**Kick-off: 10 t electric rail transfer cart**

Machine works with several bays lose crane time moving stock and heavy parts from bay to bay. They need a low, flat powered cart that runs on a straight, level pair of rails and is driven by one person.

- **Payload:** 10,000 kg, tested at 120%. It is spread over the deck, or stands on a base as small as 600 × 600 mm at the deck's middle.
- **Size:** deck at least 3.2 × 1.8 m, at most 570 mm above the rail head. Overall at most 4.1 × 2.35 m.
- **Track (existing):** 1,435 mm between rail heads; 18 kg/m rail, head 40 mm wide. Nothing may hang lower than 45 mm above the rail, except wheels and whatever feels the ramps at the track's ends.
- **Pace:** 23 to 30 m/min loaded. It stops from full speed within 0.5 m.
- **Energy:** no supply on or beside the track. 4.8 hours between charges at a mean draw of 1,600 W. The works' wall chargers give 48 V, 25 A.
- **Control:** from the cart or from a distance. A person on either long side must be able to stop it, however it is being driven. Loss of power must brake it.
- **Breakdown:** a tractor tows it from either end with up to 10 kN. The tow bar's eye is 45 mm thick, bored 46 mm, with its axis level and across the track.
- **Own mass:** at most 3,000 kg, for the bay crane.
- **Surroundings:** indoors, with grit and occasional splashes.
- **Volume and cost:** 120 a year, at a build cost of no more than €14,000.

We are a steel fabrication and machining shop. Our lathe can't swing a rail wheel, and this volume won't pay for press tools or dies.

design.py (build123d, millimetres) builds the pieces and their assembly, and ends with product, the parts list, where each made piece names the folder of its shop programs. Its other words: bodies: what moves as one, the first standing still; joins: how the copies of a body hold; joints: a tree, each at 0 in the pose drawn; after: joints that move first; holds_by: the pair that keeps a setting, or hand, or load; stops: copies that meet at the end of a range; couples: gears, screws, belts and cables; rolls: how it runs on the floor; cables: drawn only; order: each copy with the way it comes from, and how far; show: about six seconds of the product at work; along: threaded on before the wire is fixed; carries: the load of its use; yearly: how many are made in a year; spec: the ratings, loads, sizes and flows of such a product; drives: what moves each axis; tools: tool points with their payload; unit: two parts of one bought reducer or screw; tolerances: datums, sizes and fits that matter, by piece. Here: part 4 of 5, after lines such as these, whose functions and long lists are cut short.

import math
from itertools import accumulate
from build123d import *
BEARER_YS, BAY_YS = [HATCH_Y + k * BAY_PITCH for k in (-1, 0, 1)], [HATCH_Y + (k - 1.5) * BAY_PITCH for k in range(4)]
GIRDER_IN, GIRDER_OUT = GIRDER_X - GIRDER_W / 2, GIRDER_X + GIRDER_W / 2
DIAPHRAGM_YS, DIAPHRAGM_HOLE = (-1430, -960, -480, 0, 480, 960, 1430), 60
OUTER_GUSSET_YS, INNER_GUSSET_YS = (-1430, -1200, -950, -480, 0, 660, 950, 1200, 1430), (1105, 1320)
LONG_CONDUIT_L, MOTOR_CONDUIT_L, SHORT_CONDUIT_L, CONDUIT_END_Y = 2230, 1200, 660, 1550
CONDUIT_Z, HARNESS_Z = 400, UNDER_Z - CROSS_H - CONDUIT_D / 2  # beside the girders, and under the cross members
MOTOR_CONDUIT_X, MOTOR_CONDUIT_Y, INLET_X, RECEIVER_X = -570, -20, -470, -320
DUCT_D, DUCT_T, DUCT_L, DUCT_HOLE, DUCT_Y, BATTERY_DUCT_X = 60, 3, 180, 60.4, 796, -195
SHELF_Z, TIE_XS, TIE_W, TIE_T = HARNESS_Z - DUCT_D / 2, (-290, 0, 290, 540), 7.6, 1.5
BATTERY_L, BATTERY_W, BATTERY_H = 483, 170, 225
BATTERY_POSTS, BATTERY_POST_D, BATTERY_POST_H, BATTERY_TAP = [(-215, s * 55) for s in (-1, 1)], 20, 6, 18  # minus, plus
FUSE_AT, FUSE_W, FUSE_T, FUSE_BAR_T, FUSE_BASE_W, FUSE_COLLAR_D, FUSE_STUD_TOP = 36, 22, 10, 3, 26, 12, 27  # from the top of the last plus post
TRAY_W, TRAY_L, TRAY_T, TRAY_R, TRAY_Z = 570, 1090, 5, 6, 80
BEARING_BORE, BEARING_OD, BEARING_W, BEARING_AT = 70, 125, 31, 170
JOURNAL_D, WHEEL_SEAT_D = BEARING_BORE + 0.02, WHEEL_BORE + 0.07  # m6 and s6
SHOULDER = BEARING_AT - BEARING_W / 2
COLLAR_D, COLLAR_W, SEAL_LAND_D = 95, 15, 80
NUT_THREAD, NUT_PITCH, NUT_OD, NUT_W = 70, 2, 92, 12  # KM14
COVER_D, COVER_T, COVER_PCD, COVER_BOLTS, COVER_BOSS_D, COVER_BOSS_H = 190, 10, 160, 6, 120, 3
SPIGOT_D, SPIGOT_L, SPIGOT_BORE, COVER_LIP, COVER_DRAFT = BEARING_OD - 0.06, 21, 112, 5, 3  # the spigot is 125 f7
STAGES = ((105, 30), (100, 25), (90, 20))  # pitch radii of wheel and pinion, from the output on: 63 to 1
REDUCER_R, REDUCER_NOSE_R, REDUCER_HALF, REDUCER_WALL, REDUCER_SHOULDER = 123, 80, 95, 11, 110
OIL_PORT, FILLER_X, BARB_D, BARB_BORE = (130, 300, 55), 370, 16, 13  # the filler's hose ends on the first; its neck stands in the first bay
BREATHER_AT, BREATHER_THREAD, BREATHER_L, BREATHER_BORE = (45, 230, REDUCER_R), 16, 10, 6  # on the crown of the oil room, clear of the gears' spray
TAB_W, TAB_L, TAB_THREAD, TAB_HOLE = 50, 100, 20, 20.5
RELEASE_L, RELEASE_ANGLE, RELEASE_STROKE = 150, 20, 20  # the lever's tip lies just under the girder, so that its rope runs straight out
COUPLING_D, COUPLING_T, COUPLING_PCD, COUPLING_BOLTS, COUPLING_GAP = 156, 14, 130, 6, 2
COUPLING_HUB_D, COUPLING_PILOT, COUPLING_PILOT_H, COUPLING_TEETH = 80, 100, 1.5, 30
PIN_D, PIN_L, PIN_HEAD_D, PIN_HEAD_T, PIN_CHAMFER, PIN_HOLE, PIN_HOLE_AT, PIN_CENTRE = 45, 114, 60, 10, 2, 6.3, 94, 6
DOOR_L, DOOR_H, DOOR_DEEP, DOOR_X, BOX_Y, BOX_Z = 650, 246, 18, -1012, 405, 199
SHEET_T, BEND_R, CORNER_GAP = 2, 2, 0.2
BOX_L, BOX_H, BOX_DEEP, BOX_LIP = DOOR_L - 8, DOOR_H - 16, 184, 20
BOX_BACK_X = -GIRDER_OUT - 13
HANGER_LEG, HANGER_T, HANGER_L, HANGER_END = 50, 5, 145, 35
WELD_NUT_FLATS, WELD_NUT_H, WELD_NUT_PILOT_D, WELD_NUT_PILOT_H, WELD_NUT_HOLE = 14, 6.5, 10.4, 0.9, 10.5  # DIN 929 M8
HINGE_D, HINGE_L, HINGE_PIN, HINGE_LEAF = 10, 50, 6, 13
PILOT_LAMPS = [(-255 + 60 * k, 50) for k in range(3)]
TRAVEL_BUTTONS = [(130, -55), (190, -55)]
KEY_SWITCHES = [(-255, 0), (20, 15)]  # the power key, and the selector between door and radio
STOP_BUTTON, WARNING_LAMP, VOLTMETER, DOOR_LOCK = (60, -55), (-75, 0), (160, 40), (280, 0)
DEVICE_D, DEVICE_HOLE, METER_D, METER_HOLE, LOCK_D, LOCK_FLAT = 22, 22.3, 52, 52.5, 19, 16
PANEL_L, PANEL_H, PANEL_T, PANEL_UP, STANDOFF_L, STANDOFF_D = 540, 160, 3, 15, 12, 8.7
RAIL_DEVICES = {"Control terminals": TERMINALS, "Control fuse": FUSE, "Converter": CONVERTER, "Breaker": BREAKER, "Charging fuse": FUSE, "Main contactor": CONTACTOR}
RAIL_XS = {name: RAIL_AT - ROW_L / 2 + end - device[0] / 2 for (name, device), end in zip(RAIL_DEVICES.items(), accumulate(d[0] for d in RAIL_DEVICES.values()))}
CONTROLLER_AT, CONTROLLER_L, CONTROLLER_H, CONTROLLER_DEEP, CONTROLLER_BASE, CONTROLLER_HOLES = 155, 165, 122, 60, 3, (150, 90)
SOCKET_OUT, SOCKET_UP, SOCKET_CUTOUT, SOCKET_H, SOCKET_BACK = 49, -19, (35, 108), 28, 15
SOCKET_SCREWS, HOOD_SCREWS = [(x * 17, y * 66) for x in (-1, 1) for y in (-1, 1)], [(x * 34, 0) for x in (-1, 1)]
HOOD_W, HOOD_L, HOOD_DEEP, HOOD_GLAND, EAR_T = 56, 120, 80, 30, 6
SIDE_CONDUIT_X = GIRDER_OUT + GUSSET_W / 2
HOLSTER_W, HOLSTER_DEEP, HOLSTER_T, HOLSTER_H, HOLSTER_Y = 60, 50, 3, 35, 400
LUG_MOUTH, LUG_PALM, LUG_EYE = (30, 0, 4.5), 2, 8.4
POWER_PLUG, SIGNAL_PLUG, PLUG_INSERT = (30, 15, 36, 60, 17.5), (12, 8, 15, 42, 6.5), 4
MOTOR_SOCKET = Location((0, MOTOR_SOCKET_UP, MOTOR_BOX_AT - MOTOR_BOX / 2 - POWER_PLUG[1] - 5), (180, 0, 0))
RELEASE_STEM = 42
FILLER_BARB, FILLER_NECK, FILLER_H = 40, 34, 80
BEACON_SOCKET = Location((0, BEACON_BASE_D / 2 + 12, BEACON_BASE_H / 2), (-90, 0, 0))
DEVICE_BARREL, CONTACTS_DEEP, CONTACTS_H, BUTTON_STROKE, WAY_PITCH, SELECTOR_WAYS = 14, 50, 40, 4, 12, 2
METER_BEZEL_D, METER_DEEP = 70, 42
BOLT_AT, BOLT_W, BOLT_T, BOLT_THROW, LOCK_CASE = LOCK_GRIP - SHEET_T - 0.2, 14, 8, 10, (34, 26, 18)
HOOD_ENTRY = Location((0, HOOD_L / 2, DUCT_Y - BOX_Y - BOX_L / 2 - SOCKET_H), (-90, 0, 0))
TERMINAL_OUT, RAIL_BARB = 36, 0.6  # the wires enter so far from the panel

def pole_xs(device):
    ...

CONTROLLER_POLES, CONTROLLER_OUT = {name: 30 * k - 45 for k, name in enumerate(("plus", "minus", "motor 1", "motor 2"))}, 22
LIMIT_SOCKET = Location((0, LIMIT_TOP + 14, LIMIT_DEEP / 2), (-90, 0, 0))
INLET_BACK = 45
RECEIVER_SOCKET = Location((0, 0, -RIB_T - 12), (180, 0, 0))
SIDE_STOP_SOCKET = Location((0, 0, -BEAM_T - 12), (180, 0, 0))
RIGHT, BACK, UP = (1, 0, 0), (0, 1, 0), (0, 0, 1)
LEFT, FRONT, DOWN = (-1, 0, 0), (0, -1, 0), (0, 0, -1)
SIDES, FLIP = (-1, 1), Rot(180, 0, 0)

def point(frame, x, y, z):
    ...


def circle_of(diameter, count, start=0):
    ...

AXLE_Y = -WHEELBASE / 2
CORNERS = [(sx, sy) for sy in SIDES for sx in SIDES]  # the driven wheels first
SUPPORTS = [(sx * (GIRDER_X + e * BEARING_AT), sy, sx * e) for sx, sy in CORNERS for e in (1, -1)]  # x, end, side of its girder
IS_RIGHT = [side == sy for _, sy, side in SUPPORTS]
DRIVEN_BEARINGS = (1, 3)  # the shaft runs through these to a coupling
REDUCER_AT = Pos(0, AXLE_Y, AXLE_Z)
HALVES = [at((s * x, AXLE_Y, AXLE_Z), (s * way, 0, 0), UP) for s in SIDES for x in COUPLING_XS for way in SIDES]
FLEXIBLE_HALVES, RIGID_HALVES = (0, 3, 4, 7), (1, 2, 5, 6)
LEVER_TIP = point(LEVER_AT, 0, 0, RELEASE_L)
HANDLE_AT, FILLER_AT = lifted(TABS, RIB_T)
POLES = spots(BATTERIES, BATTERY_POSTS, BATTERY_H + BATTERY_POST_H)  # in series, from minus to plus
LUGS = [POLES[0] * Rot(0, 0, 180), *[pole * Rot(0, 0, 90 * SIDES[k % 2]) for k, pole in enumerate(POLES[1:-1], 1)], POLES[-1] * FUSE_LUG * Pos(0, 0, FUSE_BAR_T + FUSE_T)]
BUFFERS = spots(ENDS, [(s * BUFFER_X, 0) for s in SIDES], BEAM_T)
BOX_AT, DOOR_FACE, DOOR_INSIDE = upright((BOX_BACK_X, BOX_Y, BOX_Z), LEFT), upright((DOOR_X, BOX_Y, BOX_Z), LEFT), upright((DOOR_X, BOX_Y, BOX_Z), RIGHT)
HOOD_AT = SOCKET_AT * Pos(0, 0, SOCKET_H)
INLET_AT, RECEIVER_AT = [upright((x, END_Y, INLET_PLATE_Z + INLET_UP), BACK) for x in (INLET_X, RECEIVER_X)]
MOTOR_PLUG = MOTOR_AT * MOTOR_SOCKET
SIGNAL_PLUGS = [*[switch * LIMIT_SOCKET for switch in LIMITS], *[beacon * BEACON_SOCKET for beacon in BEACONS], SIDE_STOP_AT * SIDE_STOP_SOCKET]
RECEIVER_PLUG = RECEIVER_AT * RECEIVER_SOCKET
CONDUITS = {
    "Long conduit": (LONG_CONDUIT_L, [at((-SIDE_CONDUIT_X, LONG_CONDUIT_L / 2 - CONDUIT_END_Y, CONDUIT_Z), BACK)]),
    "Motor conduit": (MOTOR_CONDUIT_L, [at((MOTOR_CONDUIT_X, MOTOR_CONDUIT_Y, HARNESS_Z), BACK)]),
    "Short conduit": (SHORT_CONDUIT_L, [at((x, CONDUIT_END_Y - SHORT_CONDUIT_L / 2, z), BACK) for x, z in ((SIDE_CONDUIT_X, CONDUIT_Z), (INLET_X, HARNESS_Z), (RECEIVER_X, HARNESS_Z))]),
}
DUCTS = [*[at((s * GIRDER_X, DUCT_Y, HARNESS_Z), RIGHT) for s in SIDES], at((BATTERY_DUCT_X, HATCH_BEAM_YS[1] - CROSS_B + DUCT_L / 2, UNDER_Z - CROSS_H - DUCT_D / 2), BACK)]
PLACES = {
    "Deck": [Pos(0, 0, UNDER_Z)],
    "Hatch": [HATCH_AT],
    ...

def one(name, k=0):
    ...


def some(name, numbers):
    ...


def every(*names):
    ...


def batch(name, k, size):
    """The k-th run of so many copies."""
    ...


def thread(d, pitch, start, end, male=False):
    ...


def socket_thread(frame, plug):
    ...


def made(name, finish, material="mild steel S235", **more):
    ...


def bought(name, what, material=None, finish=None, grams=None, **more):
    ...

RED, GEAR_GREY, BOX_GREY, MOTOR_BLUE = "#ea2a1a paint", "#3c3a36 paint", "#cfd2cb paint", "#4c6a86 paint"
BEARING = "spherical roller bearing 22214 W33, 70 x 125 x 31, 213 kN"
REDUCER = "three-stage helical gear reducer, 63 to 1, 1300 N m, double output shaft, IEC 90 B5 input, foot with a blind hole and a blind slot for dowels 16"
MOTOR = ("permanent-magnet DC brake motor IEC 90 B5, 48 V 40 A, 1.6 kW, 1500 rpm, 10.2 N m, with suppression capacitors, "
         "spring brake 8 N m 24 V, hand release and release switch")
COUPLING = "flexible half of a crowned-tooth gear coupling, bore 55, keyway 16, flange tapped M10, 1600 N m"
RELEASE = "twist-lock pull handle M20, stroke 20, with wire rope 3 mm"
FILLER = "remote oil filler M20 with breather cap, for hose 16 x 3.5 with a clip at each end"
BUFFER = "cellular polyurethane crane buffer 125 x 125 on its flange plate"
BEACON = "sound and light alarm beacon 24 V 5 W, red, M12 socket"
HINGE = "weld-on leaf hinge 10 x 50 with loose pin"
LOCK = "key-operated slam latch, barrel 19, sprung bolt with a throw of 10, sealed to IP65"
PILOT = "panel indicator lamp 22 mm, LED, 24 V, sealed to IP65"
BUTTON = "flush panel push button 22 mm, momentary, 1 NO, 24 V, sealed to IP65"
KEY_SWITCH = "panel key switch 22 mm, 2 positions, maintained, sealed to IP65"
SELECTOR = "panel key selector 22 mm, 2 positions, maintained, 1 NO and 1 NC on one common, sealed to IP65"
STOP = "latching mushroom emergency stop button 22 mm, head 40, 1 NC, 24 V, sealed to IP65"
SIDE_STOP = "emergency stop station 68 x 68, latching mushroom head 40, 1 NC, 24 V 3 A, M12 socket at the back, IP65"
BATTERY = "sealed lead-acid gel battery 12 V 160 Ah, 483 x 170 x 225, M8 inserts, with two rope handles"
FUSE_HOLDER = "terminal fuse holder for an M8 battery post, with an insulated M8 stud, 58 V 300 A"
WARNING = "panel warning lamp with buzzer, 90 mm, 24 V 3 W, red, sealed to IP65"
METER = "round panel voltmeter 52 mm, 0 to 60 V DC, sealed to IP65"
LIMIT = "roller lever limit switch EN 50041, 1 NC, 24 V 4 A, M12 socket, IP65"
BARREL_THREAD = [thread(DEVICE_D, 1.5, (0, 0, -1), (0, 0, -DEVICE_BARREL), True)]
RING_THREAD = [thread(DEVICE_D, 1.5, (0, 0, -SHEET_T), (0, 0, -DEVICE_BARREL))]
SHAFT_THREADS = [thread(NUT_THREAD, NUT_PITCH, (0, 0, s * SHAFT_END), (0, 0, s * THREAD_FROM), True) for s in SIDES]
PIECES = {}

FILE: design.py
for entry in (
    *[made(name, RED) for name in (
        "Deck", "Hatch", "Hatch ledge", "End beam", "Side beam", "Girder web", "Girder top flange", "Girder bottom flange", "Diaphragm",
        "Cross member", "Hatch beam", "Short rib", "Long rib", "Axle rib", "Gusset", "Right seat", "Left seat", "Drive bracket", "Long conduit",
        "Motor conduit", "Short conduit", "Cable duct", "Cable shelf", "Box hanger", "Switch bracket", "Inlet plate", "Door stop", "Mounting tab", "Holster",
        "Battery tray", "Battery stop", "Battery clamp", "Clevis base", "Clevis rib", "Drilled side beam")],
    *[made(name, RED, "structural steel S355") for name in ("Lifting lug", "Clevis cheek")],
    *[made(name, GEAR_GREY) for name in ("Stop plate", "Outer post", "Inner post")],
    *[made(name, GEAR_GREY, "cast iron") for name in ("Seal cover", "End cover", "Drive cover")],
    made("Wheel", GEAR_GREY, "alloy steel 42CrMo4"),
    made("Bearing housing", GEAR_GREY, "ductile iron"),
    *[made(name, "steel", "alloy steel 42CrMo4", threads=SHAFT_THREADS) for name in ("Driven shaft", "Idle shaft")],
    made("Cross shaft", GEAR_GREY, "steel C45"),
    made("Spacer", "steel", "steel C45"),
    made("Locating ring", "steel"),
    made("Stop shim", "zinc steel", "galvanised steel DX51D"),
    made("Clevis pin", "zinc steel", "steel C45"),
    *[made(name, BOX_GREY, "steel DC01") for name in ("Control box", "Door")],
    made("Door gasket", "black foam", "foam"),
    *[made(name, "zinc steel", "galvanised steel DX51D") for name in ("Panel plate", "Hanger shim")],

    # Screws that have no spring washer or lock nut go in with thread lock, which also seals those in the box's walls;
    # those through the beacons' ABS have a nylon patch instead.
    bought("Hatch screw", "ISO10642 M10x25", finish=RED), bought("Hatch plug", "ISO4026 M12x10", finish=RED),
    bought("Wheel key", "parallel key DIN6885 A 22 x 14 x 90, steel C45", "steel C45", "bright steel", 206),
    bought("Coupling key", "parallel key DIN6885 A 16 x 10 x 63, steel C45", "steel C45", "bright steel", 75),
    bought("Bearing outer ring", BEARING, "bearing steel 100Cr6", "ground steel", 600),
    bought("Bearing inner ring", BEARING, "bearing steel 100Cr6", "ground steel", 950),
    bought("Tab washer", "tab washer MB14, DIN 5406, 70 x 98 x 1.5, one tab bent into the nut", "steel DC01", "bright steel", 32),
    bought("Lock nut", "slotted lock nut KM14, M70 x 2", "steel C45", "blackened steel", 240, threads=[thread(NUT_THREAD, NUT_PITCH, (0, 0, 0), (0, 0, NUT_W))]),
    bought("Wheel seal", "rotary shaft seal 80 x 100 x 10, type A, nbr", "rubber", "black rubber", 62),
    bought("Drive seal", "rotary shaft seal 60 x 80 x 8, type A, nbr", "rubber", "black rubber", 38),
    bought("Cover bolt", "ISO4017 M10x25", finish="blackened steel"),
    bought("Grease nipple", "grease nipple M10x1, DIN 71412 C, 90 degrees", "zinc steel", "zinc steel", 14, threads=[thread(10, 1, (0, 0, -5.5), (0, 0, 0), True)]),
    bought("Housing washer", "spring lock washer M20, DIN 127 B, 20.2 x 33.6 x 4", "spring steel", "blackened steel", 15),
    bought("Housing bolt", "ISO4017 M20x50", finish="blackened steel"),
    *[bought(f"{name} dowel", "ISO2338 16x30") for name in ("Housing", "Reducer")],
    bought("Reducer case", REDUCER, "cast iron", MOTOR_BLUE, 62000, threads=[thread(BREATHER_THREAD, 1.5, BREATHER_AT, (*BREATHER_AT[:2], REDUCER_R - REDUCER_WALL))]),
    bought("Breather", "gearbox breather plug M16 x 1.5 with hood and filter", "zinc steel", "zinc steel", 45, threads=[thread(BREATHER_THREAD, 1.5, (0, 0, 0), (0, 0, -BREATHER_L), True)]),
    *[bought(f"Reducer {part}", REDUCER, material, finish, grams) for part, material, finish, grams in (
        ("output", "alloy steel 42CrMo4", "steel", 21000), ("slow layshaft", "case-hardening steel 16MnCr5", "steel", 11000),
        ("fast layshaft", "case-hardening steel 16MnCr5", "steel", 7000), ("input", "case-hardening steel 16MnCr5", "steel", 2100))],
    bought("Reducer washer", "spring lock washer M16, DIN 127 B, 16.2 x 27.4 x 3.5", "spring steel", "blackened steel", 9),
    bought("Reducer bolt", "ISO4017 M16x45"),
    bought("Filler neck", FILLER, "mild steel S235", "zinc steel", 260, threads=[thread(TAB_THREAD, 1.5, (0, 0, 0), (0, 0, -18), True), thread(FILLER_NECK, 1.5, (0, 0, FILLER_H), (0, 0, FILLER_H - 12), True)]),
    bought("Filler cap", FILLER, "PA6", "black plastic", 13, threads=[thread(FILLER_NECK, 1.5, (0, 0, 0), (0, 0, -12))]),
    *[bought(f"{name} nut", what, "mild steel S235", "zinc steel", 20, threads=[thread(TAB_THREAD, 1.5, (0, 0, 0), (0, 0, 8))]) for name, what in (("Filler", FILLER), ("Release", RELEASE))],
    bought("Motor housing", MOTOR, "cast iron", MOTOR_BLUE, 19000, threads=socket_thread(MOTOR_SOCKET, POWER_PLUG)),
    *[bought(f"Motor {part}", MOTOR, material, finish, grams) for part, material, finish, grams in (
        ("brake", "mild steel S235", "zinc steel", 2400), ("lever", "mild steel S235", "zinc steel", 170), ("cowl", "steel DC01", MOTOR_BLUE, 700), ("rotor", "steel C45", "steel", 6500))],
    bought("Motor plug", "keyed round plug M30, 2 contacts of 80 A and 4 of 7 A, IP67", "zinc", "zinc steel", 140, threads=[thread(POWER_PLUG[0], 1, (0, 0, 0), (0, 0, -POWER_PLUG[1]))]),
    bought("Release sleeve", RELEASE, "mild steel S235", "zinc steel", 80, threads=[thread(TAB_THREAD, 1.5, (0, 0, 0), (0, 0, -22), True)]),
    bought("Release handle", RELEASE, "zinc", "yellow paint", 210),
    bought("Motor bolt", "ISO4017 M10x40"), bought("Motor nut", "ISO7040 M10"),
    bought("Coupling hub", COUPLING, "steel C45", "blackened steel", 1500),
    bought("Coupling sleeve", COUPLING, "steel C45", "blackened steel", 2100, threads=[thread(10, 1.5, (x, y, 0), (x, y, COUPLING_T)) for x, y in circle_of(COUPLING_PCD, COUPLING_BOLTS)]),
    bought("Coupling half", "rigid half of a gear coupling, with pilot, bore 55, keyway 16, 1600 N m", "steel C45", "blackened steel", 2900),
    bought("Coupling bolt", "ISO4762 M10x25"),
    bought("Buffer plate", BUFFER, "mild steel S235", "#7d8a90 paint", 1180), bought("Buffer", BUFFER, "TPU", "#d8262a rubber", 850),
    bought("Buffer bolt", "ISO4017 M10x30", finish="zinc steel"), bought("Buffer nut", "ISO7040 M10"),
    bought("Split pin", "opened split pin ISO1234 6.3 x 80, in 45 mm pin, zinc-plated steel", "mild steel", "zinc steel", 20, set=True),
    bought("Clevis bolt", "ISO4017 M16x45", finish=RED), bought("Clevis nut", "ISO7040 M16"),
    bought("Beacon base", BEACON, "ABS", "#f0dcb4 plastic", 220, threads=socket_thread(BEACON_SOCKET, SIGNAL_PLUG)), bought("Beacon lens", BEACON, "PC", "#d81414 plastic", 130),
    bought("Beacon screw", "ISO7045 M4x30"),
    bought("Box weld nut", "hexagon weld nut DIN 929 M8", "mild steel S235", BOX_GREY, 5, threads=[thread(8, 1.25, (0, 0, -WELD_NUT_PILOT_H), (0, 0, WELD_NUT_H - WELD_NUT_PILOT_H))]),
    bought("Box bolt", "ISO4017 M8x16", finish=RED),
    *[bought(name, HINGE, "mild steel S235", BOX_GREY, 10) for name in ("Box knuckle", "Door knuckle", "Hinge pin")],
    bought("Lock barrel", LOCK, "zinc", "chrome", 20, threads=[thread(LOCK_D, 1, (0, 0, 0), (0, 0, BOLT_AT + 1), True)]),
    bought("Lock case", LOCK, "zinc", "zinc steel", 45, threads=[thread(LOCK_D, 1, (0, 0, -SHEET_T), (0, 0, BOLT_AT + 1))]), bought("Lock bolt", LOCK, "zinc", "chrome", 18),
    *[entry for name, what, top, colour, back in (
        ("Pilot lamp", PILOT, "lens", "#f4f0e0 plastic", "holder"), ("Travel button", BUTTON, "cap", "black plastic", "contacts"),
        ("Emergency stop", STOP, "head", "red plastic", "contacts"))
      for entry in (bought(f"{name} bezel", what, "zinc", "chrome", 30, threads=BARREL_THREAD), bought(f"{name} {top}", what, "PC", colour, 6),
                    bought(f"{name} {back}", what, "PA6", "grey plastic", 25, threads=RING_THREAD))],
    *[entry for name, what in (("Key switch", KEY_SWITCH), ("Selector", SELECTOR))
      for entry in (bought(f"{name} barrel", what, "zinc", "chrome", 45, threads=BARREL_THREAD), bought(f"{name} contacts", what, "PA6", "grey plastic", 25, threads=RING_THREAD))],
    bought("Warning lamp lens", WARNING, "PC", "#d81414 plastic", 140, threads=BARREL_THREAD), bought("Warning lamp holder", WARNING, "PA6", "grey plastic", 25, threads=RING_THREAD),
    bought("Voltmeter case", METER, "ABS", "black plastic", 90, threads=[thread(METER_D, 1.5, (0, 0, -1), (0, 0, -12), True)]),
    bought("Voltmeter dial", METER, "glass", "#9aa09a plastic", 15),
    bought("Voltmeter nut", METER, "ABS", "black plastic", 6, threads=[thread(METER_D, 1.5, (0, 0, 0), (0, 0, 6))]),
    bought("Door bumper", "rubber bumper 25 x 20 with a steel washer in its recess", "rubber", "black rubber", 12), bought("Bumper screw", "ISO7045 M6x10"),
    bought("Conduit bush", "push-in end bush for conduit 28 x 2", "PA6", "black plastic", 3), bought("Duct bush", "push-in end bush for tube 60 x 3", "PA6", "black plastic", 7),
    bought("Cable tie", "cable tie 7.6 x 300, outdoor grade", "PA6", "black plastic", 3, flexible=True),
    bought("Box socket", "keyed rectangular panel socket, 6 contacts of 80 A and 24 of 10 A, with gasket, IP65", "aluminium A380", "grey paint", 330,
           threads=[thread(5, 0.8, (x, y, SOCKET_H), (x, y, SOCKET_H - 16)) for x, y in HOOD_SCREWS]),
    bought("Box plug", "keyed rectangular plug, 6 contacts of 80 A and 24 of 10 A, in a hood with a sealing cable gland, IP65", "aluminium A380", "grey paint", 620),
    *[bought(f"{name} plug", f"keyed round plug M12, {contacts}, IP67", "TPU", "black plastic", 12, threads=[thread(SIGNAL_PLUG[0], 1, (0, 0, 0), (0, 0, -SIGNAL_PLUG[1]))])
      for name, contacts in (("Signal", "5 contacts of 4 A"), ("Receiver", "8 contacts of 2 A"))],
    bought("Socket screw", "ISO7045 M5x16"),
    bought("Battery", BATTERY, "ABS", "#55585a plastic", 47000,
           threads=[thread(8, 1.25, (x, y, BATTERY_H + BATTERY_POST_H), (x, y, BATTERY_H + BATTERY_POST_H - BATTERY_TAP)) for x, y in BATTERY_POSTS]),
    bought("Battery handle", BATTERY, "PP", "black plastic", 25),
    bought("Fuse bar", FUSE_HOLDER, "copper", "tin", 30), bought("Fuse base", FUSE_HOLDER, "PBT-GF30 V0", "black plastic", 10),
    bought("Fuse stud", FUSE_HOLDER, "stainless steel 304", "stainless steel", 14, threads=[thread(8, 1.25, (FUSE_AT, 0, FUSE_STUD_TOP), (FUSE_AT, 0, FUSE_BAR_T), True)]),
    bought("Fuse cover", "push-on insulating cover for the terminal fuse holder", "rubber EPDM", "red rubber", 22),
    *[bought(f"{pole} boot", f"push-on insulating boot for a battery post 20 and its lug, {colour}", "rubber EPDM", f"{colour} rubber", 7) for pole, colour in (("Minus", "black"), ("Plus", "red"))],
    bought("Battery fuse", "cube fuse 80 A 58 V for an M8 stud", "ceramic", "white plastic", 15), bought("Battery lug", "tubular cable lug M8 for 16 mm2", "copper", "tin", 10),
    bought("Clamp rod", "ROD M8x250"), bought("Clamp nut", "ISO7040 M8"), bought("Battery bolt", "ISO4017 M8x16"), bought("Fuse nut", "ISO7040 M8"),
    bought("Standoff", "STANDOFF M6x12"), bought("Clinch nut", "CLINCH M5"), bought("Panel screw", "ISO7045 M6x10"), bought("Device screw", "ISO7045 M5x10"),
    bought("Mounting rail", "mounting rail TS 35 x 7.5, 310 long", "galvanised steel DX51D", "zinc steel", 110),
    bought("End clamp", "screwed end clamp for rail TS 35", "PA6 V0", "#8e9294 plastic", 15),
    bought("Control terminals", "terminal block for the rail, twelve poles of three joined levels, 2.5 mm2", "PA6 V0", "#8e9294 plastic", 200),
    bought("Breaker", "DC circuit breaker and main switch, 1 pole, C63, 60 V", "PA6 V0", "white plastic", 170),
    *[bought(f"{name} fuse", f"rail fuse holder with fuse {amps} A, 60 V DC", "PA6 V0", "white plastic", 60) for name, amps in (("Control", 4), ("Charging", 32))],
    bought("Converter", "DC converter for the rail, 48 V to 24 V 4 A, common minus, short-circuit proof", "PA6 V0", "#30343a plastic", 210),
    bought("Main contactor", "DC contactor, 1 pole 100 A 48 V, coil 24 V with suppressor", "PA6 V0", "#dcdcd2 plastic", 420),
    bought("Controller", "four-quadrant DC motor controller 48 V, 45 A, limit 80 A, with ramps, direction interlock, precharge, brake and alarm outputs", "aluminium A380", "#4a4f55 paint", 1100),
    bought("Limit switch", LIMIT, "zinc", "#2f6f9f paint", 280, threads=socket_thread(LIMIT_SOCKET, SIGNAL_PLUG)), bought("Limit lever", LIMIT, "zinc steel", "zinc steel", 45),
    bought("Limit screw", "ISO7045 M5x45"), bought("Inlet screw", "ISO7045 M5x16"),
    bought("Supply inlet", "charging socket 48 V 32 A with sprung lid and drive-inhibit switch, IP44", "PA6 V0", "#30343a plastic", 170),
    bought("Receiver", "radio control receiver 24 V, two hold-to-run relays and a monitored stop relay, M12 socket, IP65", "ABS", "yellow plastic", 480, threads=socket_thread(RECEIVER_SOCKET, SIGNAL_PLUG)),
    bought("Side stop case", SIDE_STOP, "PC", "yellow plastic", 140, threads=socket_thread(SIDE_STOP_SOCKET, SIGNAL_PLUG)),
    bought("Side stop head", SIDE_STOP, "PC", "red plastic", 14), bought("Side stop screw", "ISO7045 M5x16"),
    bought("Handset", "radio control handset with two hold-to-run keys and a latching emergency stop, cells inside", "ABS", "yellow plastic", 220),
):
    PIECES.update(entry)


def turning_with_wheel(k):
    return [one("Wheel", k), one("Wheel key", k), one("Spacer", k), wheel_shaft(k), *batch("Bearing inner ring", k, 2), *batch("Tab washer", k, 2), *batch("Lock nut", k, 2)]


def wheel_shaft(k):
    return one("Driven shaft" if k < 2 else "Idle shaft", k % 2)


def seat_of(k):
    return one("Right seat" if IS_RIGHT[k] else "Left seat", IS_RIGHT[:k].count(IS_RIGHT[k]))


def post_of(k):
    return one("Inner post" if k % 2 else "Outer post", k // 2)


def far_cover_of(k):
    if k in DRIVEN_BEARINGS:
        return one("Drive cover", DRIVEN_BEARINGS.index(k))
    return one("End cover", k - sum(driven < k for driven in DRIVEN_BEARINGS))


def half_of(k):
    if k in RIGID_HALVES:
        return [one("Coupling half", RIGID_HALVES.index(k))]
    return [one(f"Coupling {part}", FLEXIBLE_HALVES.index(k)) for part in ("hub", "sleeve")]


DOOR_FRONTS = [[one(f"{name} {part}", k) for part in parts] for name, parts in (
    ("Pilot lamp", ("bezel", "lens")), ("Travel button", ("bezel", "cap")), ("Key switch", ("barrel",)), ("Selector", ("barrel",)), ("Emergency stop", ("bezel", "head")),
    ("Warning lamp", ("lens",)), ("Voltmeter", ("case", "dial")), ("Lock", ("barrel",))) for k in range(len(PLACES[f"{name} {parts[0]}"]))]
DOOR_BACKS = every("Pilot lamp holder", "Travel button contacts", "Key switch contacts", "Selector contacts", "Emergency stop contacts", "Warning lamp holder", "Voltmeter nut")
BUTTONS = {"forward button": "Travel button cap-2", "reverse button": "Travel button cap-1", "stop button": "Emergency stop head-1"}
BODIES = {
    "frame": ["Deck-1"],
    "driven axle": [*turning_with_wheel(0), *turning_with_wheel(1),
                    *every("Cross shaft", "Coupling hub", "Coupling sleeve", "Coupling half", "Coupling key", "Coupling bolt", "Reducer output")],
    "left idle wheel": turning_with_wheel(2),
    "right idle wheel": turning_with_wheel(3),
    "slow layshaft": every("Reducer slow layshaft"),
    "fast layshaft": every("Reducer fast layshaft"),
    "motor rotor": every("Reducer input", "Motor rotor"),
    "door": [*every("Door", "Door gasket", "Door knuckle", "Lock case"), *DOOR_BACKS, *[copy for unit in DOOR_FRONTS for copy in unit if copy not in BUTTONS.values()]],
    **{name: [copy] for name, copy in BUTTONS.items()},
    "side stop button": every("Side stop head"),
    "latch": every("Lock bolt"),
    "brake release": every("Release handle"),
    "brake lever": every("Motor lever"),
}


def join(kind, copies, *others):
    return [[other, copy, kind] for copy in copies for other in others]


OUTER_GUSSETS = [batch("Gusset", k, len(OUTER_GUSSET_YS)) for k in range(2)]
INNER_GUSSETS = [some("Gusset", (2 * len(OUTER_GUSSET_YS) + 2 * k + n for n in range(2))) for k in range(4)]
INNER_WEBS, OUTER_WEBS = some("Girder web", (0, 2)), some("Girder web", (1, 3))
SIDE_BEAMS = every("Side beam", "Drilled side beam")
BOOTS = [one(("Minus boot", "Plus boot")[k % 2], k // 2) for k in range(len(POLES) - 1)]
BEARERS = every("Cross member")[-len(BEARER_YS):]
PANEL_NUTS, SOCKET_NUTS = every("Clinch nut")[:-len(SOCKET_SCREWS)], every("Clinch nut")[-len(SOCKET_SCREWS):]
HUB_SHAFTS = ["Reducer output-1", "Cross shaft-1", "Cross shaft-1", "Driven shaft-1", "Reducer output-1", "Cross shaft-2", "Cross shaft-2", "Driven shaft-2"]

# MAG fillet welds in the frame, with gussets, hangers and clevis cheeks set in jigs; TIG and projection welds on the box
JOINS = [
    *join("weld", SIDE_BEAMS + every("Girder web", "End beam", "Cross member", "Hatch beam", "Hatch ledge", "Short rib", "Long rib", "Axle rib"), "Deck-1"),
    *join("weld", SIDE_BEAMS + every("Girder web"), *every("End beam")),
    *join("weld", every("Cross member", "Hatch beam"), *INNER_WEBS),
    *[weld for k in range(4) for weld in join("weld", [one("Hatch ledge", k)], *BEARERS[k // 2:k // 2 + 2])],
    *join("weld", batch("Short rib", 0, 3), "Cross member-2", "End beam-1"),
    *join("weld", batch("Short rib", 1, 3), "Cross member-4", "End beam-2"),
    *join("weld", batch("Short rib", 2, 3), "Cross member-1", "Hatch beam-1"),
    *join("weld", every("Long rib"), "Cross member-3", "Hatch beam-2"),
    *join("weld", every("Drive bracket"), "Cross member-1", "Cross member-2"),
    *join("weld", ["Long conduit-1"], OUTER_GUSSETS[0][0], OUTER_GUSSETS[0][5]),
    *join("weld", ["Short conduit-1"], OUTER_GUSSETS[1][6], OUTER_GUSSETS[1][-1]),
    *join("weld", ["Short conduit-2", "Short conduit-3"], "Cross member-3", "Cross member-4"),
    *join("weld", ["Motor conduit-1"], BEARERS[0], "Hatch beam-2"),
    *join("weld", ["Cable duct-3"], "Hatch beam-2"),
    *join("weld", ["Cable shelf-1"], *INNER_WEBS),
    *join("weld", ["Battery tray-1"], *BEARERS, *every("Hatch beam")),
    *join("weld", every("Battery stop"), "Battery tray-1"),
    *join("weld", ["Mounting tab-1"], OUTER_WEBS[0]),
    *join("weld", ["Mounting tab-2"], "Hatch beam-1"),
    *join("weld", ["Holster-1"], SIDE_BEAMS[1]),
    *join("weld", ["Switch bracket-1"], INNER_WEBS[0]),
    *join("weld", ["Switch bracket-2"], "Cross member-3"),
    *join("weld", every("Box hanger", "Door stop"), "Side beam-1"),
    *join("weld", ["Inlet plate-1"], "End beam-2"),
    *join("weld", every("Box weld nut", "Box knuckle"), "Control box-1"),
    *join("weld", every("Door knuckle"), "Door-1"),
    *[[tube, bush, "press"] for tubes, name in ((CONDUITS, "Conduit bush"), (["Cable duct"], "Duct bush")) for k, tube in enumerate(every(*tubes)) for bush in batch(name, k, 2)],
    *join("tie", every("Cable tie"), "Cable shelf-1"),
    *join("press", every("Standoff") + SOCKET_NUTS, "Control box-1"),
    *join("press", PANEL_NUTS, "Panel plate-1"),
    *join("glue", ["Door gasket-1"], "Door-1"),
    *join("snap", every(*RAIL_XS, "End clamp"), "Mounting rail-1"),
    *join("rests", ["Handset-1"], SIDE_BEAMS[1]),
    *[[one("Battery", k // 2), boot, "press"] for k, boot in enumerate(BOOTS)],
    *join("press", ["Fuse cover-1"], "Fuse base-1"),
    # These come joined from their makers: the buffer is moulded onto its plate, and dial and lenses are sealed in
    *[[one("Buffer plate", k), one("Buffer", k), "glue"] for k in range(len(BUFFERS))],
    *[[one("Pilot lamp bezel", k), one("Pilot lamp lens", k), "glue"] for k in range(len(PILOT_LAMPS))],
    *join("glue", ["Voltmeter dial-1"], "Voltmeter case-1"),
    *[[half_of(k)[0], shaft, "press"] for k, shaft in enumerate(HUB_SHAFTS)],
]
for k in range(2):
    JOINS += join("weld", [one("Girder top flange", k), one("Girder bottom flange", k), one("Cable duct", k), *batch("Diaphragm", k, len(DIAPHRAGM_YS))], INNER_WEBS[k], OUTER_WEBS[k])
    JOINS += join("weld", batch("Axle rib", k, 3), *batch("Cross member", k, 2))
    JOINS += join("weld", OUTER_GUSSETS[k], OUTER_WEBS[k], SIDE_BEAMS[k])
    JOINS += join("weld", batch("Clevis cheek", k, 2), one("Clevis base", k))
    JOINS += join("press", [one("Drive seal", k)], one("Drive cover", k))
    JOINS += join("press", [one("Reducer dowel", k)], one("Drive bracket", k))
for k in range(4):
    JOINS += join("weld", INNER_GUSSETS[k], INNER_WEBS[k % 2], seat_of(2 * k + 1), "Deck-1")
    JOINS += join("weld", [seat_of(2 * k), one("Lifting lug", k)], SIDE_BEAMS[k % 2])
    # The gusset over the axle is shut in by the seat, and only bears on it
    JOINS += join("weld", OUTER_GUSSETS[k % 2][:3:2] if k < 2 else OUTER_GUSSETS[k % 2][-3::2], seat_of(2 * k))
    JOINS += join("weld", batch("Clevis rib", k, 2), one("Clevis cheek", k), one("Clevis base", k // 2))
    JOINS += join("press", [one("Wheel", k), *batch("Bearing inner ring", k, 2)], wheel_shaft(k))
for k in range(8):
    JOINS += join("weld", [seat_of(k)], (OUTER_WEBS, INNER_WEBS)[k % 2][k // 2 % 2], one("Stop plate", k), post_of(k))
    JOINS += join("weld", [post_of(k)], one("Stop plate", k))
    JOINS += join("press", [one("Wheel seal", k)], one("Seal cover", k))
    JOINS += join("press", batch("Housing dowel", k, 2), seat_of(k))


def put(copies, way=None, travel=100, **more):
    copies = [copies] if isinstance(copies, str) else list(copies)
    return {"put": copies, **({"from": list(way), "travel": travel} if way else {}), **more}


def singly(copies, way, travel):
    return [put(copy, way, travel) for copy in copies]


def group(name, *steps):
    return {"group": name, "steps": list(steps)}


def girder_steps(k):
    side = (SIDES[k], 0, 0)
    return [group(f"girder {k + 1}", put(INNER_WEBS[k]), put(one("Girder top flange", k), side, 20), put(batch("Diaphragm", k, len(DIAPHRAGM_YS)), side, 20),
                  put(OUTER_WEBS[k], side, 20), put(one("Cable duct", k), side, DUCT_L), put(one("Girder bottom flange", k), DOWN, 20))]


def support_steps(k):
    end = (0, SUPPORTS[k][1], 0)
    return [put(seat_of(k), DOWN, 60), put(one("Stop plate", k), DOWN, 40), put(post_of(k), end, 210)]


def housing_steps(k):
    """A housing gets its sealed cover on the bench, and slides over the shaft before the bearing is pressed on."""
    out, back = (SUPPORTS[k][2], 0, 0), (-SUPPORTS[k][2], 0, 0)
    rings = [[put(ring, out, 70)] for ring in batch("Locating ring", k // 2, 2)] if k % 2 == 0 else [[], []]
    cover = far_cover_of(k)
    steps = [group(f"seal cover {k + 1}", put(one("Seal cover", k)), put(one("Wheel seal", k), out, 40)),
             group(f"housing {k + 1}", put(one("Bearing housing", k)), put(one("Grease nipple", k), DOWN, 15), put(f"@seal cover {k + 1}", back, 30),
                   put(batch("Cover bolt", k, COVER_BOLTS), back, 30))]
    if k in DRIVEN_BEARINGS:
        steps.append(group(f"drive cover {k + 1}", put(cover), put(one("Drive seal", DRIVEN_BEARINGS.index(k)), back, 40)))
        cover = f"@drive cover {k + 1}"
    far = 190 if k in DRIVEN_BEARINGS else 90
    rings = [[{**step, "travel": far} for step in ring] for ring in rings]
    return steps, [put(f"@housing {k + 1}", out, far), *rings[0], put([one("Bearing inner ring", k), one("Bearing outer ring", k)], out, far), *rings[1],
                   put(one("Tab washer", k), out, far), put(one("Lock nut", k), out, far), put(cover, out, far), put(batch("Cover bolt", 8 + k, COVER_BOLTS), out, 30)]


def hub_steps(k):
    way = HALVES[k].z_axis.direction * -1
    return [put(one("Coupling key", k), UP, 20), put(half_of(k), (round(way.X), 0, 0), 80)]


def wheel_unit_steps(k):
    out = (CORNERS[k][0], 0, 0)
    (outer_groups, outer), (inner_groups, inner) = housing_steps(2 * k), housing_steps(2 * k + 1)
    return [*outer_groups, *inner_groups,
            group(f"wheel unit {k + 1}", put(wheel_shaft(k)), put(one("Wheel key", k), UP, 20), put(one("Wheel", k), out, 260), put(one("Spacer", k), out, 150),
                  *outer, *inner, *(hub_steps(4 * k + 3) if k < 2 else []))]


def housing_bolt_steps(k):
    end = (0, SUPPORTS[k][1], 0)
    foot, side = [[put(batch(name, 2 * k + n, 2), way, travel) for name in ("Housing washer", "Housing bolt")] for n, way, travel in ((0, DOWN, 60), (1, end, 260))]
    return [*foot, put(one("Stop shim", k), DOWN, 150), *side]


def coupling_steps(k):
    """The sleeves stand back while the cross shaft goes in; its screws, all driven from between its flanges, then draw them onto their pilots."""
    s, back = SIDES[k], 2 * COUPLING_PILOT_H
    steps = [group(f"cross shaft {k + 1}", put(one("Cross shaft", k)), *hub_steps(4 * k + 1), *hub_steps(4 * k + 2)),
             put(f"@cross shaft {k + 1}", DOWN, 170, aside={one("Coupling sleeve", 2 * k + n): [s * SIDES[n] * back, 0, 0] for n in range(2)})]
    for m in range(2 * k * COUPLING_BOLTS, 2 * (k + 1) * COUPLING_BOLTS):
        place = PLACES["Coupling bolt"][m]
        side = round(place.position.Y - AXLE_Y)
        steps.append(put(one("Coupling bolt", m), path=[[round(100 * place.z_axis.direction.X), 0, 0], [0, (100 if side > 0 else -100) - side, 0], [0, 0, -300]]))
    return steps


def end_steps(k):
    out, inward, along = (0, SIDES[k], 0), (0, -SIDES[k], 0), (-SIDES[k], 0, 0)
    return [put([one("Beacon base", k), one("Beacon lens", k)], DOWN, 20), put(batch("Beacon screw", k, 2), DOWN, 100),
            put(batch("Buffer plate", k, 2) + batch("Buffer", k, 2), out, 80), put(batch("Buffer bolt", k, 8), out, 35), *singly(batch("Buffer nut", k, 8), inward, 20),
            group(f"clevis {k + 1}", put(one("Clevis base", k)), put(batch("Clevis cheek", k, 2), out, 20), put(batch("Clevis rib", k, 4), out, 20)),
            put(f"@clevis {k + 1}", out, 80), put(batch("Clevis bolt", k, 4), out, 50), put(batch("Clevis nut", k, 4), inward, 30),
            put(one("Clevis pin", k), along, PIN_L + 5), put(one("Split pin", k), UP, PIN_D + 10)]


def along_axis(name, travel):
    """Each copy comes down its own axis."""
    return [put(one(name, k), [round(c, 4) for c in place.z_axis.direction], travel) for k, place in enumerate(PLACES[name])]


ORDER = [
    # The frame is welded upside down on its deck
    *girder_steps(0), *girder_steps(1),
    put("Deck-1"), put(["@girder 1", "@girder 2"], DOWN, 20),
    put(batch("Short rib", 2, 3), DOWN, 20), put(every("Long rib"), DOWN, 20),
    put(["Cross member-1"], path=[[0, -70, 0], [0, 0, -200]]), put(["Cross member-3"], path=[[0, 70, 0], [0, 0, -200]]),
    put(every("Hatch beam") + BEARERS, DOWN, 220), put(every("Hatch ledge"), DOWN, 20), put(every("Axle rib"), DOWN, 100), put(["Cross member-2", "Cross member-4"], DOWN, 220),
    put(batch("Short rib", 0, 3), FRONT, 70), put(batch("Short rib", 1, 3), BACK, 70),
    put(every("Gusset"), DOWN, 260),
    put("Long conduit-1", FRONT, LONG_CONDUIT_L), put("Short conduit-1", BACK, SHORT_CONDUIT_L),
    put(SIDE_BEAMS[0], LEFT, 80), put(SIDE_BEAMS[1], RIGHT, 80), put("End beam-1", FRONT, 80), put("End beam-2", BACK, 80),
    put(some("Lifting lug", (0, 2)), LEFT, 80), put(some("Lifting lug", (1, 3)), RIGHT, 80),
    *[step for k in range(8) for step in support_steps(k)],
    put(every("Drive bracket", "Motor conduit", "Cable shelf", "Inlet plate", "Box hanger", "Door stop") + ["Short conduit-2", "Short conduit-3", "Cable duct-3", "Switch bracket-2"], DOWN, 120),
    put("Switch bracket-1", RIGHT, 40), put("Mounting tab-1", LEFT, 40), put("Mounting tab-2", BACK, 60), put("Holster-1", RIGHT, 80),
    group("battery tray", put("Battery tray-1"), put(every("Battery stop"), UP, 40)), put("@battery tray", DOWN, 300),
    # Running gear and drive, after the seats and the drive brackets are milled and reamed in one set-up and the frame is painted
    put(every("Housing dowel", "Reducer dowel"), DOWN, 40),
    *[step for k in range(4) for step in (*wheel_unit_steps(k), put(f"@wheel unit {k + 1}", DOWN, 320), *housing_bolt_steps(2 * k), *housing_bolt_steps(2 * k + 1))],
    group("gear motor", put(every("Reducer case", "Reducer output", "Reducer slow layshaft", "Reducer fast layshaft", "Reducer input")), put("Breather-1", UP, 15), *hub_steps(0), *hub_steps(4),
          put(every("Motor housing", "Motor brake", "Motor lever", "Motor cowl", "Motor rotor"), LEFT, 60), *singly(every("Motor bolt"), RIGHT, 41), *singly(every("Motor nut"), LEFT, 18)),
    put("@gear motor", DOWN, 300), put(every("Reducer washer"), DOWN, 20), put(every("Reducer bolt"), DOWN, 50),
    *coupling_steps(0), *coupling_steps(1),
    # Fittings and electrics
    *along_axis("Conduit bush", 14), *along_axis("Door bumper", 20), *along_axis("Bumper screw", 30),
    *[put(one("Duct bush", k), path=[[-30 * s, 0, 0], [0, 70, 0], [0, 0, -400]]) for k, s in zip((0, 3), SIDES)],
    put("Duct bush-2", LEFT, 14), put("Duct bush-3", RIGHT, 14), put("Duct bush-5", BACK, 14), put("Duct bush-6", FRONT, 14),
    put(every("Release sleeve", "Release handle"), LEFT, 70), put("Release nut-1", RIGHT, 50),
    put("Filler neck-1", UP, 200), put("Filler nut-1", DOWN, 40), put("Filler cap-1", UP, 20),
    *end_steps(0), *end_steps(1),

    put(every("Limit switch", "Limit lever"), RIGHT, 60), put(every("Limit screw"), RIGHT, 50),
    put(["Supply inlet-1", "Receiver-1"], BACK, 60), put(every("Inlet screw"), BACK, 20),
    put(every("Side stop case", "Side stop head"), RIGHT, 100), put(every("Side stop screw"), RIGHT, 80),
    group("panel", put("Panel plate-1"), put(PANEL_NUTS, RIGHT, 10), put(["Mounting rail-1", "Controller-1"], LEFT, 20), put(every("Device screw"), LEFT, 15),
          *singly(every(*RAIL_XS, "End clamp"), LEFT, 20)),
    group("box", put("Control box-1"), put(batch("Box weld nut", 0, 2), BACK, 30), put(batch("Box weld nut", 1, 2), FRONT, 30), put(every("Box knuckle"), BACK, 20),
          put(every("Standoff"), RIGHT, 20), put(SOCKET_NUTS, FRONT, 10), put("Box socket-1", BACK, 20), put(batch("Socket screw", 0, 4), BACK, 20),
          put("@panel", LEFT, 200), put(every("Panel screw"), LEFT, 200)),
    group("door", put("Door-1"), put(every("Door knuckle"), BACK, 20), put("Door gasket-1", RIGHT, 20),
          *[put(copies, LEFT, 50) for copies in DOOR_FRONTS], put(DOOR_BACKS, RIGHT, 50), put(every("Lock case", "Lock bolt"), RIGHT, 20)),
    # The lip of the box pushes the latch in as the door goes on
    group("control box", put("@door"), put("@box", RIGHT, 70, aside={"Lock bolt-1": [0, BOLT_THROW - 1, 0]}), put(every("Hinge pin"), UP, HINGE_L + 5)),
    put("@control box", DOWN, 280), put(batch("Box bolt", 1, 2), BACK, 20), put(batch("Box bolt", 0, 2), FRONT, 20), put("Hanger shim-1", RIGHT, HANGER_LEG),
    # The harness is drawn in from the box's plug outward, before its other plugs are fitted
    put("Box plug-1", BACK, 20), put(every("Socket screw")[4:], BACK, 20), *along_axis("Motor plug", 20), *along_axis("Signal plug", 12), *along_axis("Receiver plug", 12),
    put(every("Cable tie"), in_place="tied"),
    # A hoist lowers the blocks by their handles. Each post is covered before the next is worked on, and all before the steel clamps go in
    put(every("Clamp rod"), UP, 20), put(every("Battery", "Battery handle"), UP, 460),
    *[step for k, boot in enumerate(BOOTS) for step in singly([one("Battery lug", k), one("Battery bolt", k), boot], UP, 30)],
    put(every("Fuse bar", "Fuse base", "Fuse stud"), UP, 30),
    *singly([every("Battery bolt")[-1], "Battery fuse-1", every("Battery lug")[-1], "Fuse nut-1", "Fuse cover-1"], UP, 40),
    put(every("Battery clamp"), UP, 230), put(every("Clamp nut"), UP, 20),
    put("Handset-1", path=[[0, 0, HOLSTER_H + 7], [80, 0, 0]]),
    put("Hatch-1", UP, 100), put(every("Hatch screw", "Hatch plug"), UP, 30),
]


# ---------------------------------------------------------------- cables

def in_box(*corners):
    return [point(BOX_AT, *corner) for corner in corners]


def run(corners, least, body="frame", first=0):
    """Places and headings of a cable that runs straight from corner to corner and turns each on its least radius; the first turn may be wider."""
    corners = [Vector(corner) for corner in corners]
    rows = [(corners[0], corners[1] - corners[0])]
    for before, corner, after in zip(corners, corners[1:], corners[2:]):
        u, v = (corner - before).normalized(), (after - corner).normalized()
        half, radius = math.radians(u.get_angle(v)) / 2, max(least, first if len(rows) == 1 else 0)
        if half > 0.01:
            reach, rise = max(radius * math.tan(half), 1.5), radius / math.cos(half) - radius
            rows += [(corner - u * reach, u), *([(corner + (v - u).normalized() * rise, u + v)] if half > 0.4 else []), (corner + v * reach, v)]
    rows.append((corners[-1], corners[-1] - corners[-2]))
    rows = [row for row, last in zip(rows, [None, *rows]) if last is None or (row[0] - last[0]).length > 2.5]
    return [[body, [round(c, 2) for c in place], [round(c, 4) for c in heading.normalized()]] for place, heading in rows]


def cable(kind, through):
    return {"d": kind[0], "finish": kind[2], "through": through}


def laid(kind, *corners):
    return cable(kind, run(corners, kind[1]))


# Diameter, bend radius and sheath
MOTOR_CABLE, CHARGING_CABLE = (17, 60, "black rubber"), (13, 41, "black rubber")  # 2 x 10 + 4 x 0.5 and 2 x 6 + 2 x 0.5 mm2
SIGNAL_CABLE, CONTROL_CABLE = (6, 22, "grey plastic"), (9, 28, "grey plastic")  # 5 x 0.5 (the receiver's 8 x 0.34) and 12 x 0.5 mm2
PLUS_LEAD, MINUS_LEAD, CHARGING_WIRE, CONTROL_WIRE = (8, 28, "red rubber"), (8, 28, "black rubber"), (5, 18, "black plastic"), (2.2, 8, "red plastic")  # 16, 6 and 0.75 mm2
ROPE, HOSE = (3, 30, "steel"), (BARB_D + 7, 70, "black rubber")
TOP, BOTTOM = 1, -1
PANEL_OUT = STANDOFF_L + PANEL_T
WIRE_OUT = PANEL_OUT + TERMINAL_OUT


def terminal(name, pole, end, out=TERMINAL_OUT):
    """Where a wire enters a device on the rail, in the box's coordinates."""
    return RAIL_XS[name] + pole_xs(RAIL_DEVICES[name])[pole], PANEL_UP + end * RAIL_DEVICES[name][1] / 2, PANEL_OUT + out


# The poles of the control terminals
NETS = ("safe", "48 V", "0 V", "radio", "ready", "forward", "reverse", "moving", "forward free", "reverse free", "brake", "24 V")


def net(name, end, level=0):
    return terminal("Control terminals", NETS.index(name), end, TERMINAL_OUT - 9 * level)


def controller(pole, out):
    return CONTROLLER_AT + CONTROLLER_POLES[pole], PANEL_UP - CONTROLLER_H / 2, out


def jumper(kind, start, end, up, out):
    """From terminal to terminal by a lane of its own, up from the box's middle and out from its back."""
    return laid(kind, *in_box(start, (start[0], up, out), (end[0], up, out), end))


# Where each cable lies in the harness as it rises from the box's plug
BUNDLE = {"motor": (-9, -6), "charging": (-5, 10.5), "minus": (4, -13), "plus": (7, -4.5), "forward limit": (12, -11), "far beacon": (15, -1.5), "reverse limit": (12, 6),
          "receiver": (6, 12.5), "near beacon": (-16, 5), "side stop": (4.5, 4)}


def from_box(name, x):
    """Out of the box's plug, through the duct in the girder, and on to x."""
    a, b = BUNDLE[name]
    start = (HOOD_AT * HOOD_ENTRY).position + Vector(a, b, -HOOD_GLAND)
    return [start, (start.X, start.Y, HARNESS_Z - a), (x, start.Y, HARNESS_Z - a)]


def in_harness(kind, *corners):
    """The bundle turns into the duct as one, on the radius of its thickest cable."""
    return cable(kind, run(corners, kind[1], first=MOTOR_CABLE[1]))


def on_shelf(name, kind, lane, x):
    y, z = DUCT_Y - 20 + 9 * lane, SHELF_Z + kind[0] / 2 + 0.2
    return [*from_box(name, 90 - GIRDER_IN), (150 - GIRDER_IN, y, z), (x, y, z)]


def in_plug(frame):
    return point(frame, 0, 0, PLUG_INSERT)


def lug(k):
    return point(LUGS[k], *LUG_MOUTH)


def motor_cable():
    plug, x = in_plug(MOTOR_PLUG), MOTOR_CONDUIT_X
    return in_harness(MOTOR_CABLE, *from_box("motor", x), (x, MOTOR_CONDUIT_Y + MOTOR_CONDUIT_L / 2 + 60, HARNESS_Z), (x, plug.Y, HARNESS_Z), (x, plug.Y, plug.Z), plug)


def to_far_end(name, kind, end):
    mouth = CONDUIT_END_Y - SHORT_CONDUIT_L
    return in_harness(kind, *from_box(name, end.X), (end.X, mouth - 20, HARNESS_Z), (end.X, CONDUIT_END_Y + 45, HARNESS_Z), (end.X, CONDUIT_END_Y + 80, end.Z), end)


def limit_cable(k):
    name, plug = ("forward limit", "reverse limit")[k], in_plug(SIGNAL_PLUGS[k])
    return in_harness(SIGNAL_CABLE, *from_box(name, max(plug.X, 38 - GIRDER_IN)), (plug.X, plug.Y, HARNESS_Z - BUNDLE[name][0]), plug)


def to_beacon(k):
    """From the end of a side conduit down into the beacon's plug."""
    s, plug = SIDES[k], in_plug(SIGNAL_PLUGS[2 + k])
    x, y = s * SIDE_CONDUIT_X, s * (CONDUIT_END_Y + 30)
    return [(x, y, CONDUIT_Z), (x, y, plug.Z - 10), (plug.X, y + s * 50, plug.Z), plug]


def beacon_cables():
    start, low = from_box("near beacon", 0)[0], HARNESS_Z - 12
    return [laid(SIGNAL_CABLE, start, (start.X, start.Y, CONDUIT_Z), (-SIDE_CONDUIT_X, LONG_CONDUIT_L - CONDUIT_END_Y + 30, CONDUIT_Z), *to_beacon(0)),
            in_harness(SIGNAL_CABLE, *on_shelf("far beacon", SIGNAL_CABLE, 2, GIRDER_IN - 80), (GIRDER_IN - 35, DUCT_Y, low), (SIDE_CONDUIT_X, DUCT_Y, low),
                       (SIDE_CONDUIT_X, DUCT_Y, CONDUIT_Z), *to_beacon(1))]


def side_stop_cable():
    """Along the shelf, through the right girder and up into the plug behind the side beam."""
    plug, x = in_plug(SIGNAL_PLUGS[-1]), GIRDER_OUT + 40
    return in_harness(SIGNAL_CABLE, *on_shelf("side stop", SIGNAL_CABLE, 3, GIRDER_IN - 80), (GIRDER_IN - 35, plug.Y, HARNESS_Z), (x, plug.Y, HARNESS_Z), (x, plug.Y, plug.Z), plug)


def battery_leads():
    """The minus lead lies along the tray's wall on its way to the first block."""
    minus, plus, duct = lug(0), lug(-1), DUCTS[2].position
    x, wall, floor, mouth = duct.X - 14, TRAY_T + TRAY_R - TRAY_W / 2, TRAY_Z + TRAY_T + 4.5, duct.Y - DUCT_L / 2
    return [in_harness(PLUS_LEAD, *on_shelf("plus", PLUS_LEAD, 1, plus.X), (plus.X, mouth + DUCT_L + 40, plus.Z), plus),
            in_harness(MINUS_LEAD, *on_shelf("minus", MINUS_LEAD, 0, x), (x, mouth + DUCT_L + 40, duct.Z), (x, mouth - 28, duct.Z), (wall, mouth - 28, duct.Z),
                       (wall, mouth - 28, floor), (wall, minus.Y, floor), (wall, minus.Y, minus.Z), minus),
            *[laid(MINUS_LEAD, lug(k), lug(k + 1)) for k in range(1, len(LUGS) - 1, 2)]]


def release_rope():
    return cable(ROPE, [["brake lever", list(LEVER_TIP), list(LEFT)], ["brake release", list(point(HANDLE_AT, 0, 0, -RELEASE_STEM)), list(LEFT)]])


def filler_hose():
    neck, port = point(FILLER_AT, 0, 0, -FILLER_BARB), point(REDUCER_AT, *OIL_PORT)
    return laid(HOSE, neck, (neck.X, neck.Y, port.Z + 15), (neck.X, port.Y, port.Z), port)


DOOR_OUT = BOX_BACK_X - DOOR_X
LOOM_X, LOOM_LOW, LOOM_HIGH, LOOM_PITCH = -280, -88, 80, 2.3
LOOM_DOOR, LOOM_OUT, LOOM_BOW, DOOR_LANE = 162, 122, 45, 131  # out from the box's back
DOOR_DEVICES = dict(zip(("supply lamp", "forward lamp", "reverse lamp", "power key", "selector", "warning lamp", "stop", "reverse", "forward"),
                        (*PILOT_LAMPS, *KEY_SWITCHES, WARNING_LAMP, STOP_BUTTON, *TRAVEL_BUTTONS)))
# Each wire of the loom: the door's device and terminal, and the pole in the box
LOOM = ((("stop", 0), "safe"), (("voltmeter", 1), "48 V"), (("voltmeter", 0), "0 V"), (("selector", 1), "radio"), (("selector", 0), "ready"),
        (("forward", 1), "forward"), (("reverse", 1), "reverse"), (("warning lamp", 1), "moving"))
DOOR_LINKS = (
    (("voltmeter", 0), ("warning lamp", 0)), (("warning lamp", 0), ("reverse lamp", 0)), (("reverse lamp", 0), ("forward lamp", 0)), (("forward lamp", 0), ("supply lamp", 0)),
    (("stop", 0), ("supply lamp", 1)), (("stop", 1), ("power key", 0)), (("power key", 1), ("selector", 0)),
    (("selector", 2), ("reverse", 0)), (("reverse", 0), ("forward", 0)), (("forward", 1), ("forward lamp", 1)), (("reverse", 1), ("reverse lamp", 1)))


def door_terminal(device, k):
    if device == "voltmeter":
        return VOLTMETER[0] + 12 * SIDES[k], VOLTMETER[1], DOOR_OUT - METER_DEEP
    x, y = DOOR_DEVICES[device]
    if device == "selector" and k:
        x += WAY_PITCH * (k - (SELECTOR_WAYS + 1) / 2)
    return x, y + (TOP if k else BOTTOM) * (CONTACTS_H / 2 - 6), DOOR_OUT - CONTACTS_DEEP + 5


def across_hinge(kind, k, on_door, end):
    """Wire k of the loom runs along the door's foot and climbs beside the hinge in a loose bow, which gives as the door opens."""
    a = LOOM_PITCH * k
    door = run(on_door + in_box((LOOM_X + 5, LOOM_LOW - a, LOOM_DOOR)), kind[1], "door")
    fixed = run(in_box((LOOM_X + 10, LOOM_HIGH + a, LOOM_OUT), (end[0], LOOM_HIGH + a, LOOM_OUT), (end[0], LOOM_HIGH + a, end[2]), end), kind[1])
    bow = ["frame", list(point(BOX_AT, LOOM_X - a, 0, LOOM_BOW)), list(UP)]
    return cable(kind, [*door, bow, *fixed])


def door_wires():
    wires = []
    for k, (start, pole) in enumerate(LOOM):
        (x, y, z), low = door_terminal(*start), LOOM_LOW - LOOM_PITCH * k
        wires.append(across_hinge(CONTROL_WIRE, k, in_box((x, y, z), (x, y, DOOR_LANE), (x, low, DOOR_LANE), (x - 60, low, LOOM_DOOR)), net(pole, TOP)))
    for k, ends in enumerate(DOOR_LINKS):
        (a, b), lane = [door_terminal(*end) for end in ends], DOOR_LANE - LOOM_PITCH * (1 + k % 4)
        wires.append(cable(CONTROL_WIRE, run(in_box(a, (*a[:2], lane), (*b[:2], lane), b), CONTROL_WIRE[1], "door")))
    return wires


def from_socket(kind, up, lane, end):
    """From the back of the box's socket by a lane under the devices, and up into a terminal."""
    x, out = SOCKET_BACK - BOX_L / 2, end[2]
    return laid(kind, *in_box((x, up, out), (x + 35, up, out), (x + 85, lane, out), (end[0], lane, out), end))


def power_wires():
    contactor = [terminal("Main contactor", 1, end) for end in (TOP, BOTTOM)]
    return [from_socket(PLUS_LEAD, -56, -56, terminal("Breaker", 0, BOTTOM)), jumper(PLUS_LEAD, terminal("Breaker", 0, TOP), contactor[0], 86, WIRE_OUT),
            jumper(PLUS_LEAD, contactor[1], controller("plus", WIRE_OUT), -76, WIRE_OUT), from_socket(MINUS_LEAD, -66, -90, controller("minus", 56)),
            from_socket(PLUS_LEAD, -56, -80, controller("motor 1", 38)), from_socket(MINUS_LEAD, -66, -92, controller("motor 2", 38)),
            from_socket(CHARGING_WIRE, -46, -46, terminal("Charging fuse", 0, BOTTOM, 25)), from_socket(CHARGING_WIRE, -46, -68, controller("minus", 63)),
            jumper(CHARGING_WIRE, terminal("Charging fuse", 0, TOP, 25), terminal("Main contactor", 1, TOP, 25), 75, PANEL_OUT + 25)]


def control_wires():
    upper = ((terminal("Breaker", 0, TOP, 44), terminal("Control fuse", 0, TOP)), (terminal("Converter", 0, TOP), net("24 V", TOP)),
             (terminal("Main contactor", 0, TOP), net("0 V", TOP, 1)))
    lower = ((terminal("Control fuse", 0, BOTTOM), terminal("Converter", 0, BOTTOM)), (terminal("Control fuse", 0, BOTTOM, 44), net("48 V", BOTTOM)),
             (terminal("Converter", 1, BOTTOM), net("0 V", BOTTOM)), (net("ready", BOTTOM), terminal("Main contactor", 0, BOTTOM)), (net("0 V", BOTTOM, 1), controller("minus", 70)))
    socket = CONTROLLER_AT, PANEL_UP + CONTROLLER_H / 2 - 8, PANEL_OUT + CONTROLLER_OUT
    return [*[jumper(CONTROL_WIRE, start, goal, PANEL_UP + end * 72, WIRE_OUT + 18 + 2.5 * k) for end, links in ((TOP, upper), (BOTTOM, lower)) for k, (start, goal) in enumerate(links)],
            from_socket(CONTROL_CABLE, -38, -38, net("forward free", BOTTOM)), jumper(CONTROL_CABLE, socket, net("reverse free", TOP, 1), 104, socket[2])]


# Rails
#   48 V DC: four blocks of 12 V 160 Ah in series; fuse 80 A in its holder on the plus post, battery leads, breaker C63, main contactor, controller. No pole lies on the frame.
#   Charging, 25 A: a charger on the wall, the inlet, charging cable and charging fuse, to the breaker's load side.
#   24 V DC, 4 A: control fuse and converter behind the breaker; poles "24 V" and "0 V".
# Loads and inputs
#   Motor, 40 A running and 80 A at the controller's limit; motor cable. The controller ramps to full speed and back in 2 s, which asks less than the
#     empty cart's wheels grip. It stops when both directions are asked for, and starts only after both have been let go.
#   Brake, 24 V 1 A: the controller's output, fed from "ready", on pole "brake"; motor cable. It sets at standstill, and at once when "ready" drops.
#   Receiver, 0.1 A: on "24 V" and "0 V" in either mode; receiver cable, seven cores. Its stop relay is closed while it hears the handset with its stop button out.
#   Stop chain, 1.5 A, all in series and ahead of the selector, so that each stop works in either mode: "24 V", the brake's release switch (motor cable), the inlet's
#     inhibit switch (charging cable), the right side's stop button (side stop cable), the receiver's stop relay, "safe", the door's stop button, power key, "ready".
#     The cables' cores are linked in the box's plug. "ready" holds the main contactor, enables the controller and feeds the selector.
#   Travel, hold-to-run: the selector feeds either the door's buttons or, on "radio", the receiver's two travel relays; pole "forward" or "reverse".
#   Limit switches, NC: from "forward" to "forward free" and from "reverse" to "reverse free", the controller's direction inputs; limit cables.
#   Beacons and the door's warning lamp: the controller's alarm output, on while the cart travels, on pole "moving"; beacon cables and door loom.
#   Voltmeter on "48 V", supply lamp on "safe", direction lamps on their poles; door loom.
# A sheathed cable is drawn up to its plug or terminal block; the cores that fan out to the poles are left out
CABLES = [*battery_leads(), motor_cable(), to_far_end("charging", CHARGING_CABLE, point(INLET_AT, 0, 0, -INLET_BACK)), to_far_end("receiver", SIGNAL_CABLE, in_plug(RECEIVER_PLUG)),
          limit_cable(0), limit_cable(1), *beacon_cables(), side_stop_cable(), *power_wires(), *control_wires(), *door_wires(), release_rope(), filler_hose()]

STAGE_RATIOS = [wheel / pinion for wheel, pinion in STAGES]
MOTOR_NM, MOTOR_RPM, GEAR_EFFICIENCY, PAYLOAD_KG = 10.2, 1500, 0.93, 10000
RATED_NM = round(MOTOR_NM * math.prod(STAGE_RATIOS) * GEAR_EFFICIENCY, -1)
GEAR_JOINTS = ["travel", "slow layshaft", "fast layshaft", "motor rotor"]
GEAR_COPIES = every("Reducer output", "Reducer slow layshaft", "Reducer fast layshaft", "Reducer input")
LEVER_RATIO = round(math.degrees(1 / RELEASE_L), 3)


def fits(*features, **more):
    """ISO 286 bands on the sizes as drawn; each feature is a point on its skin, the band and the roughness."""
    return {"general": "ISO 2768-mK", "features": [{"at": list(place), "size": band, "ra": ra, **more} for place, band, ra in features]}


SHAFT_FITS = [((0, WHEEL_SEAT_D / 2, 0), "js6", 0.8), *[((0, JOURNAL_D / 2, s * BEARING_AT), "js6", 0.8) for s in SIDES], ((0, SEAL_LAND_D / 2, 20 - SHOULDER), "h9", 0.4)]
SPIGOT_FIT = ((SPIGOT_D / 2, 0, -SPIGOT_L / 2), "js7", 1.6)
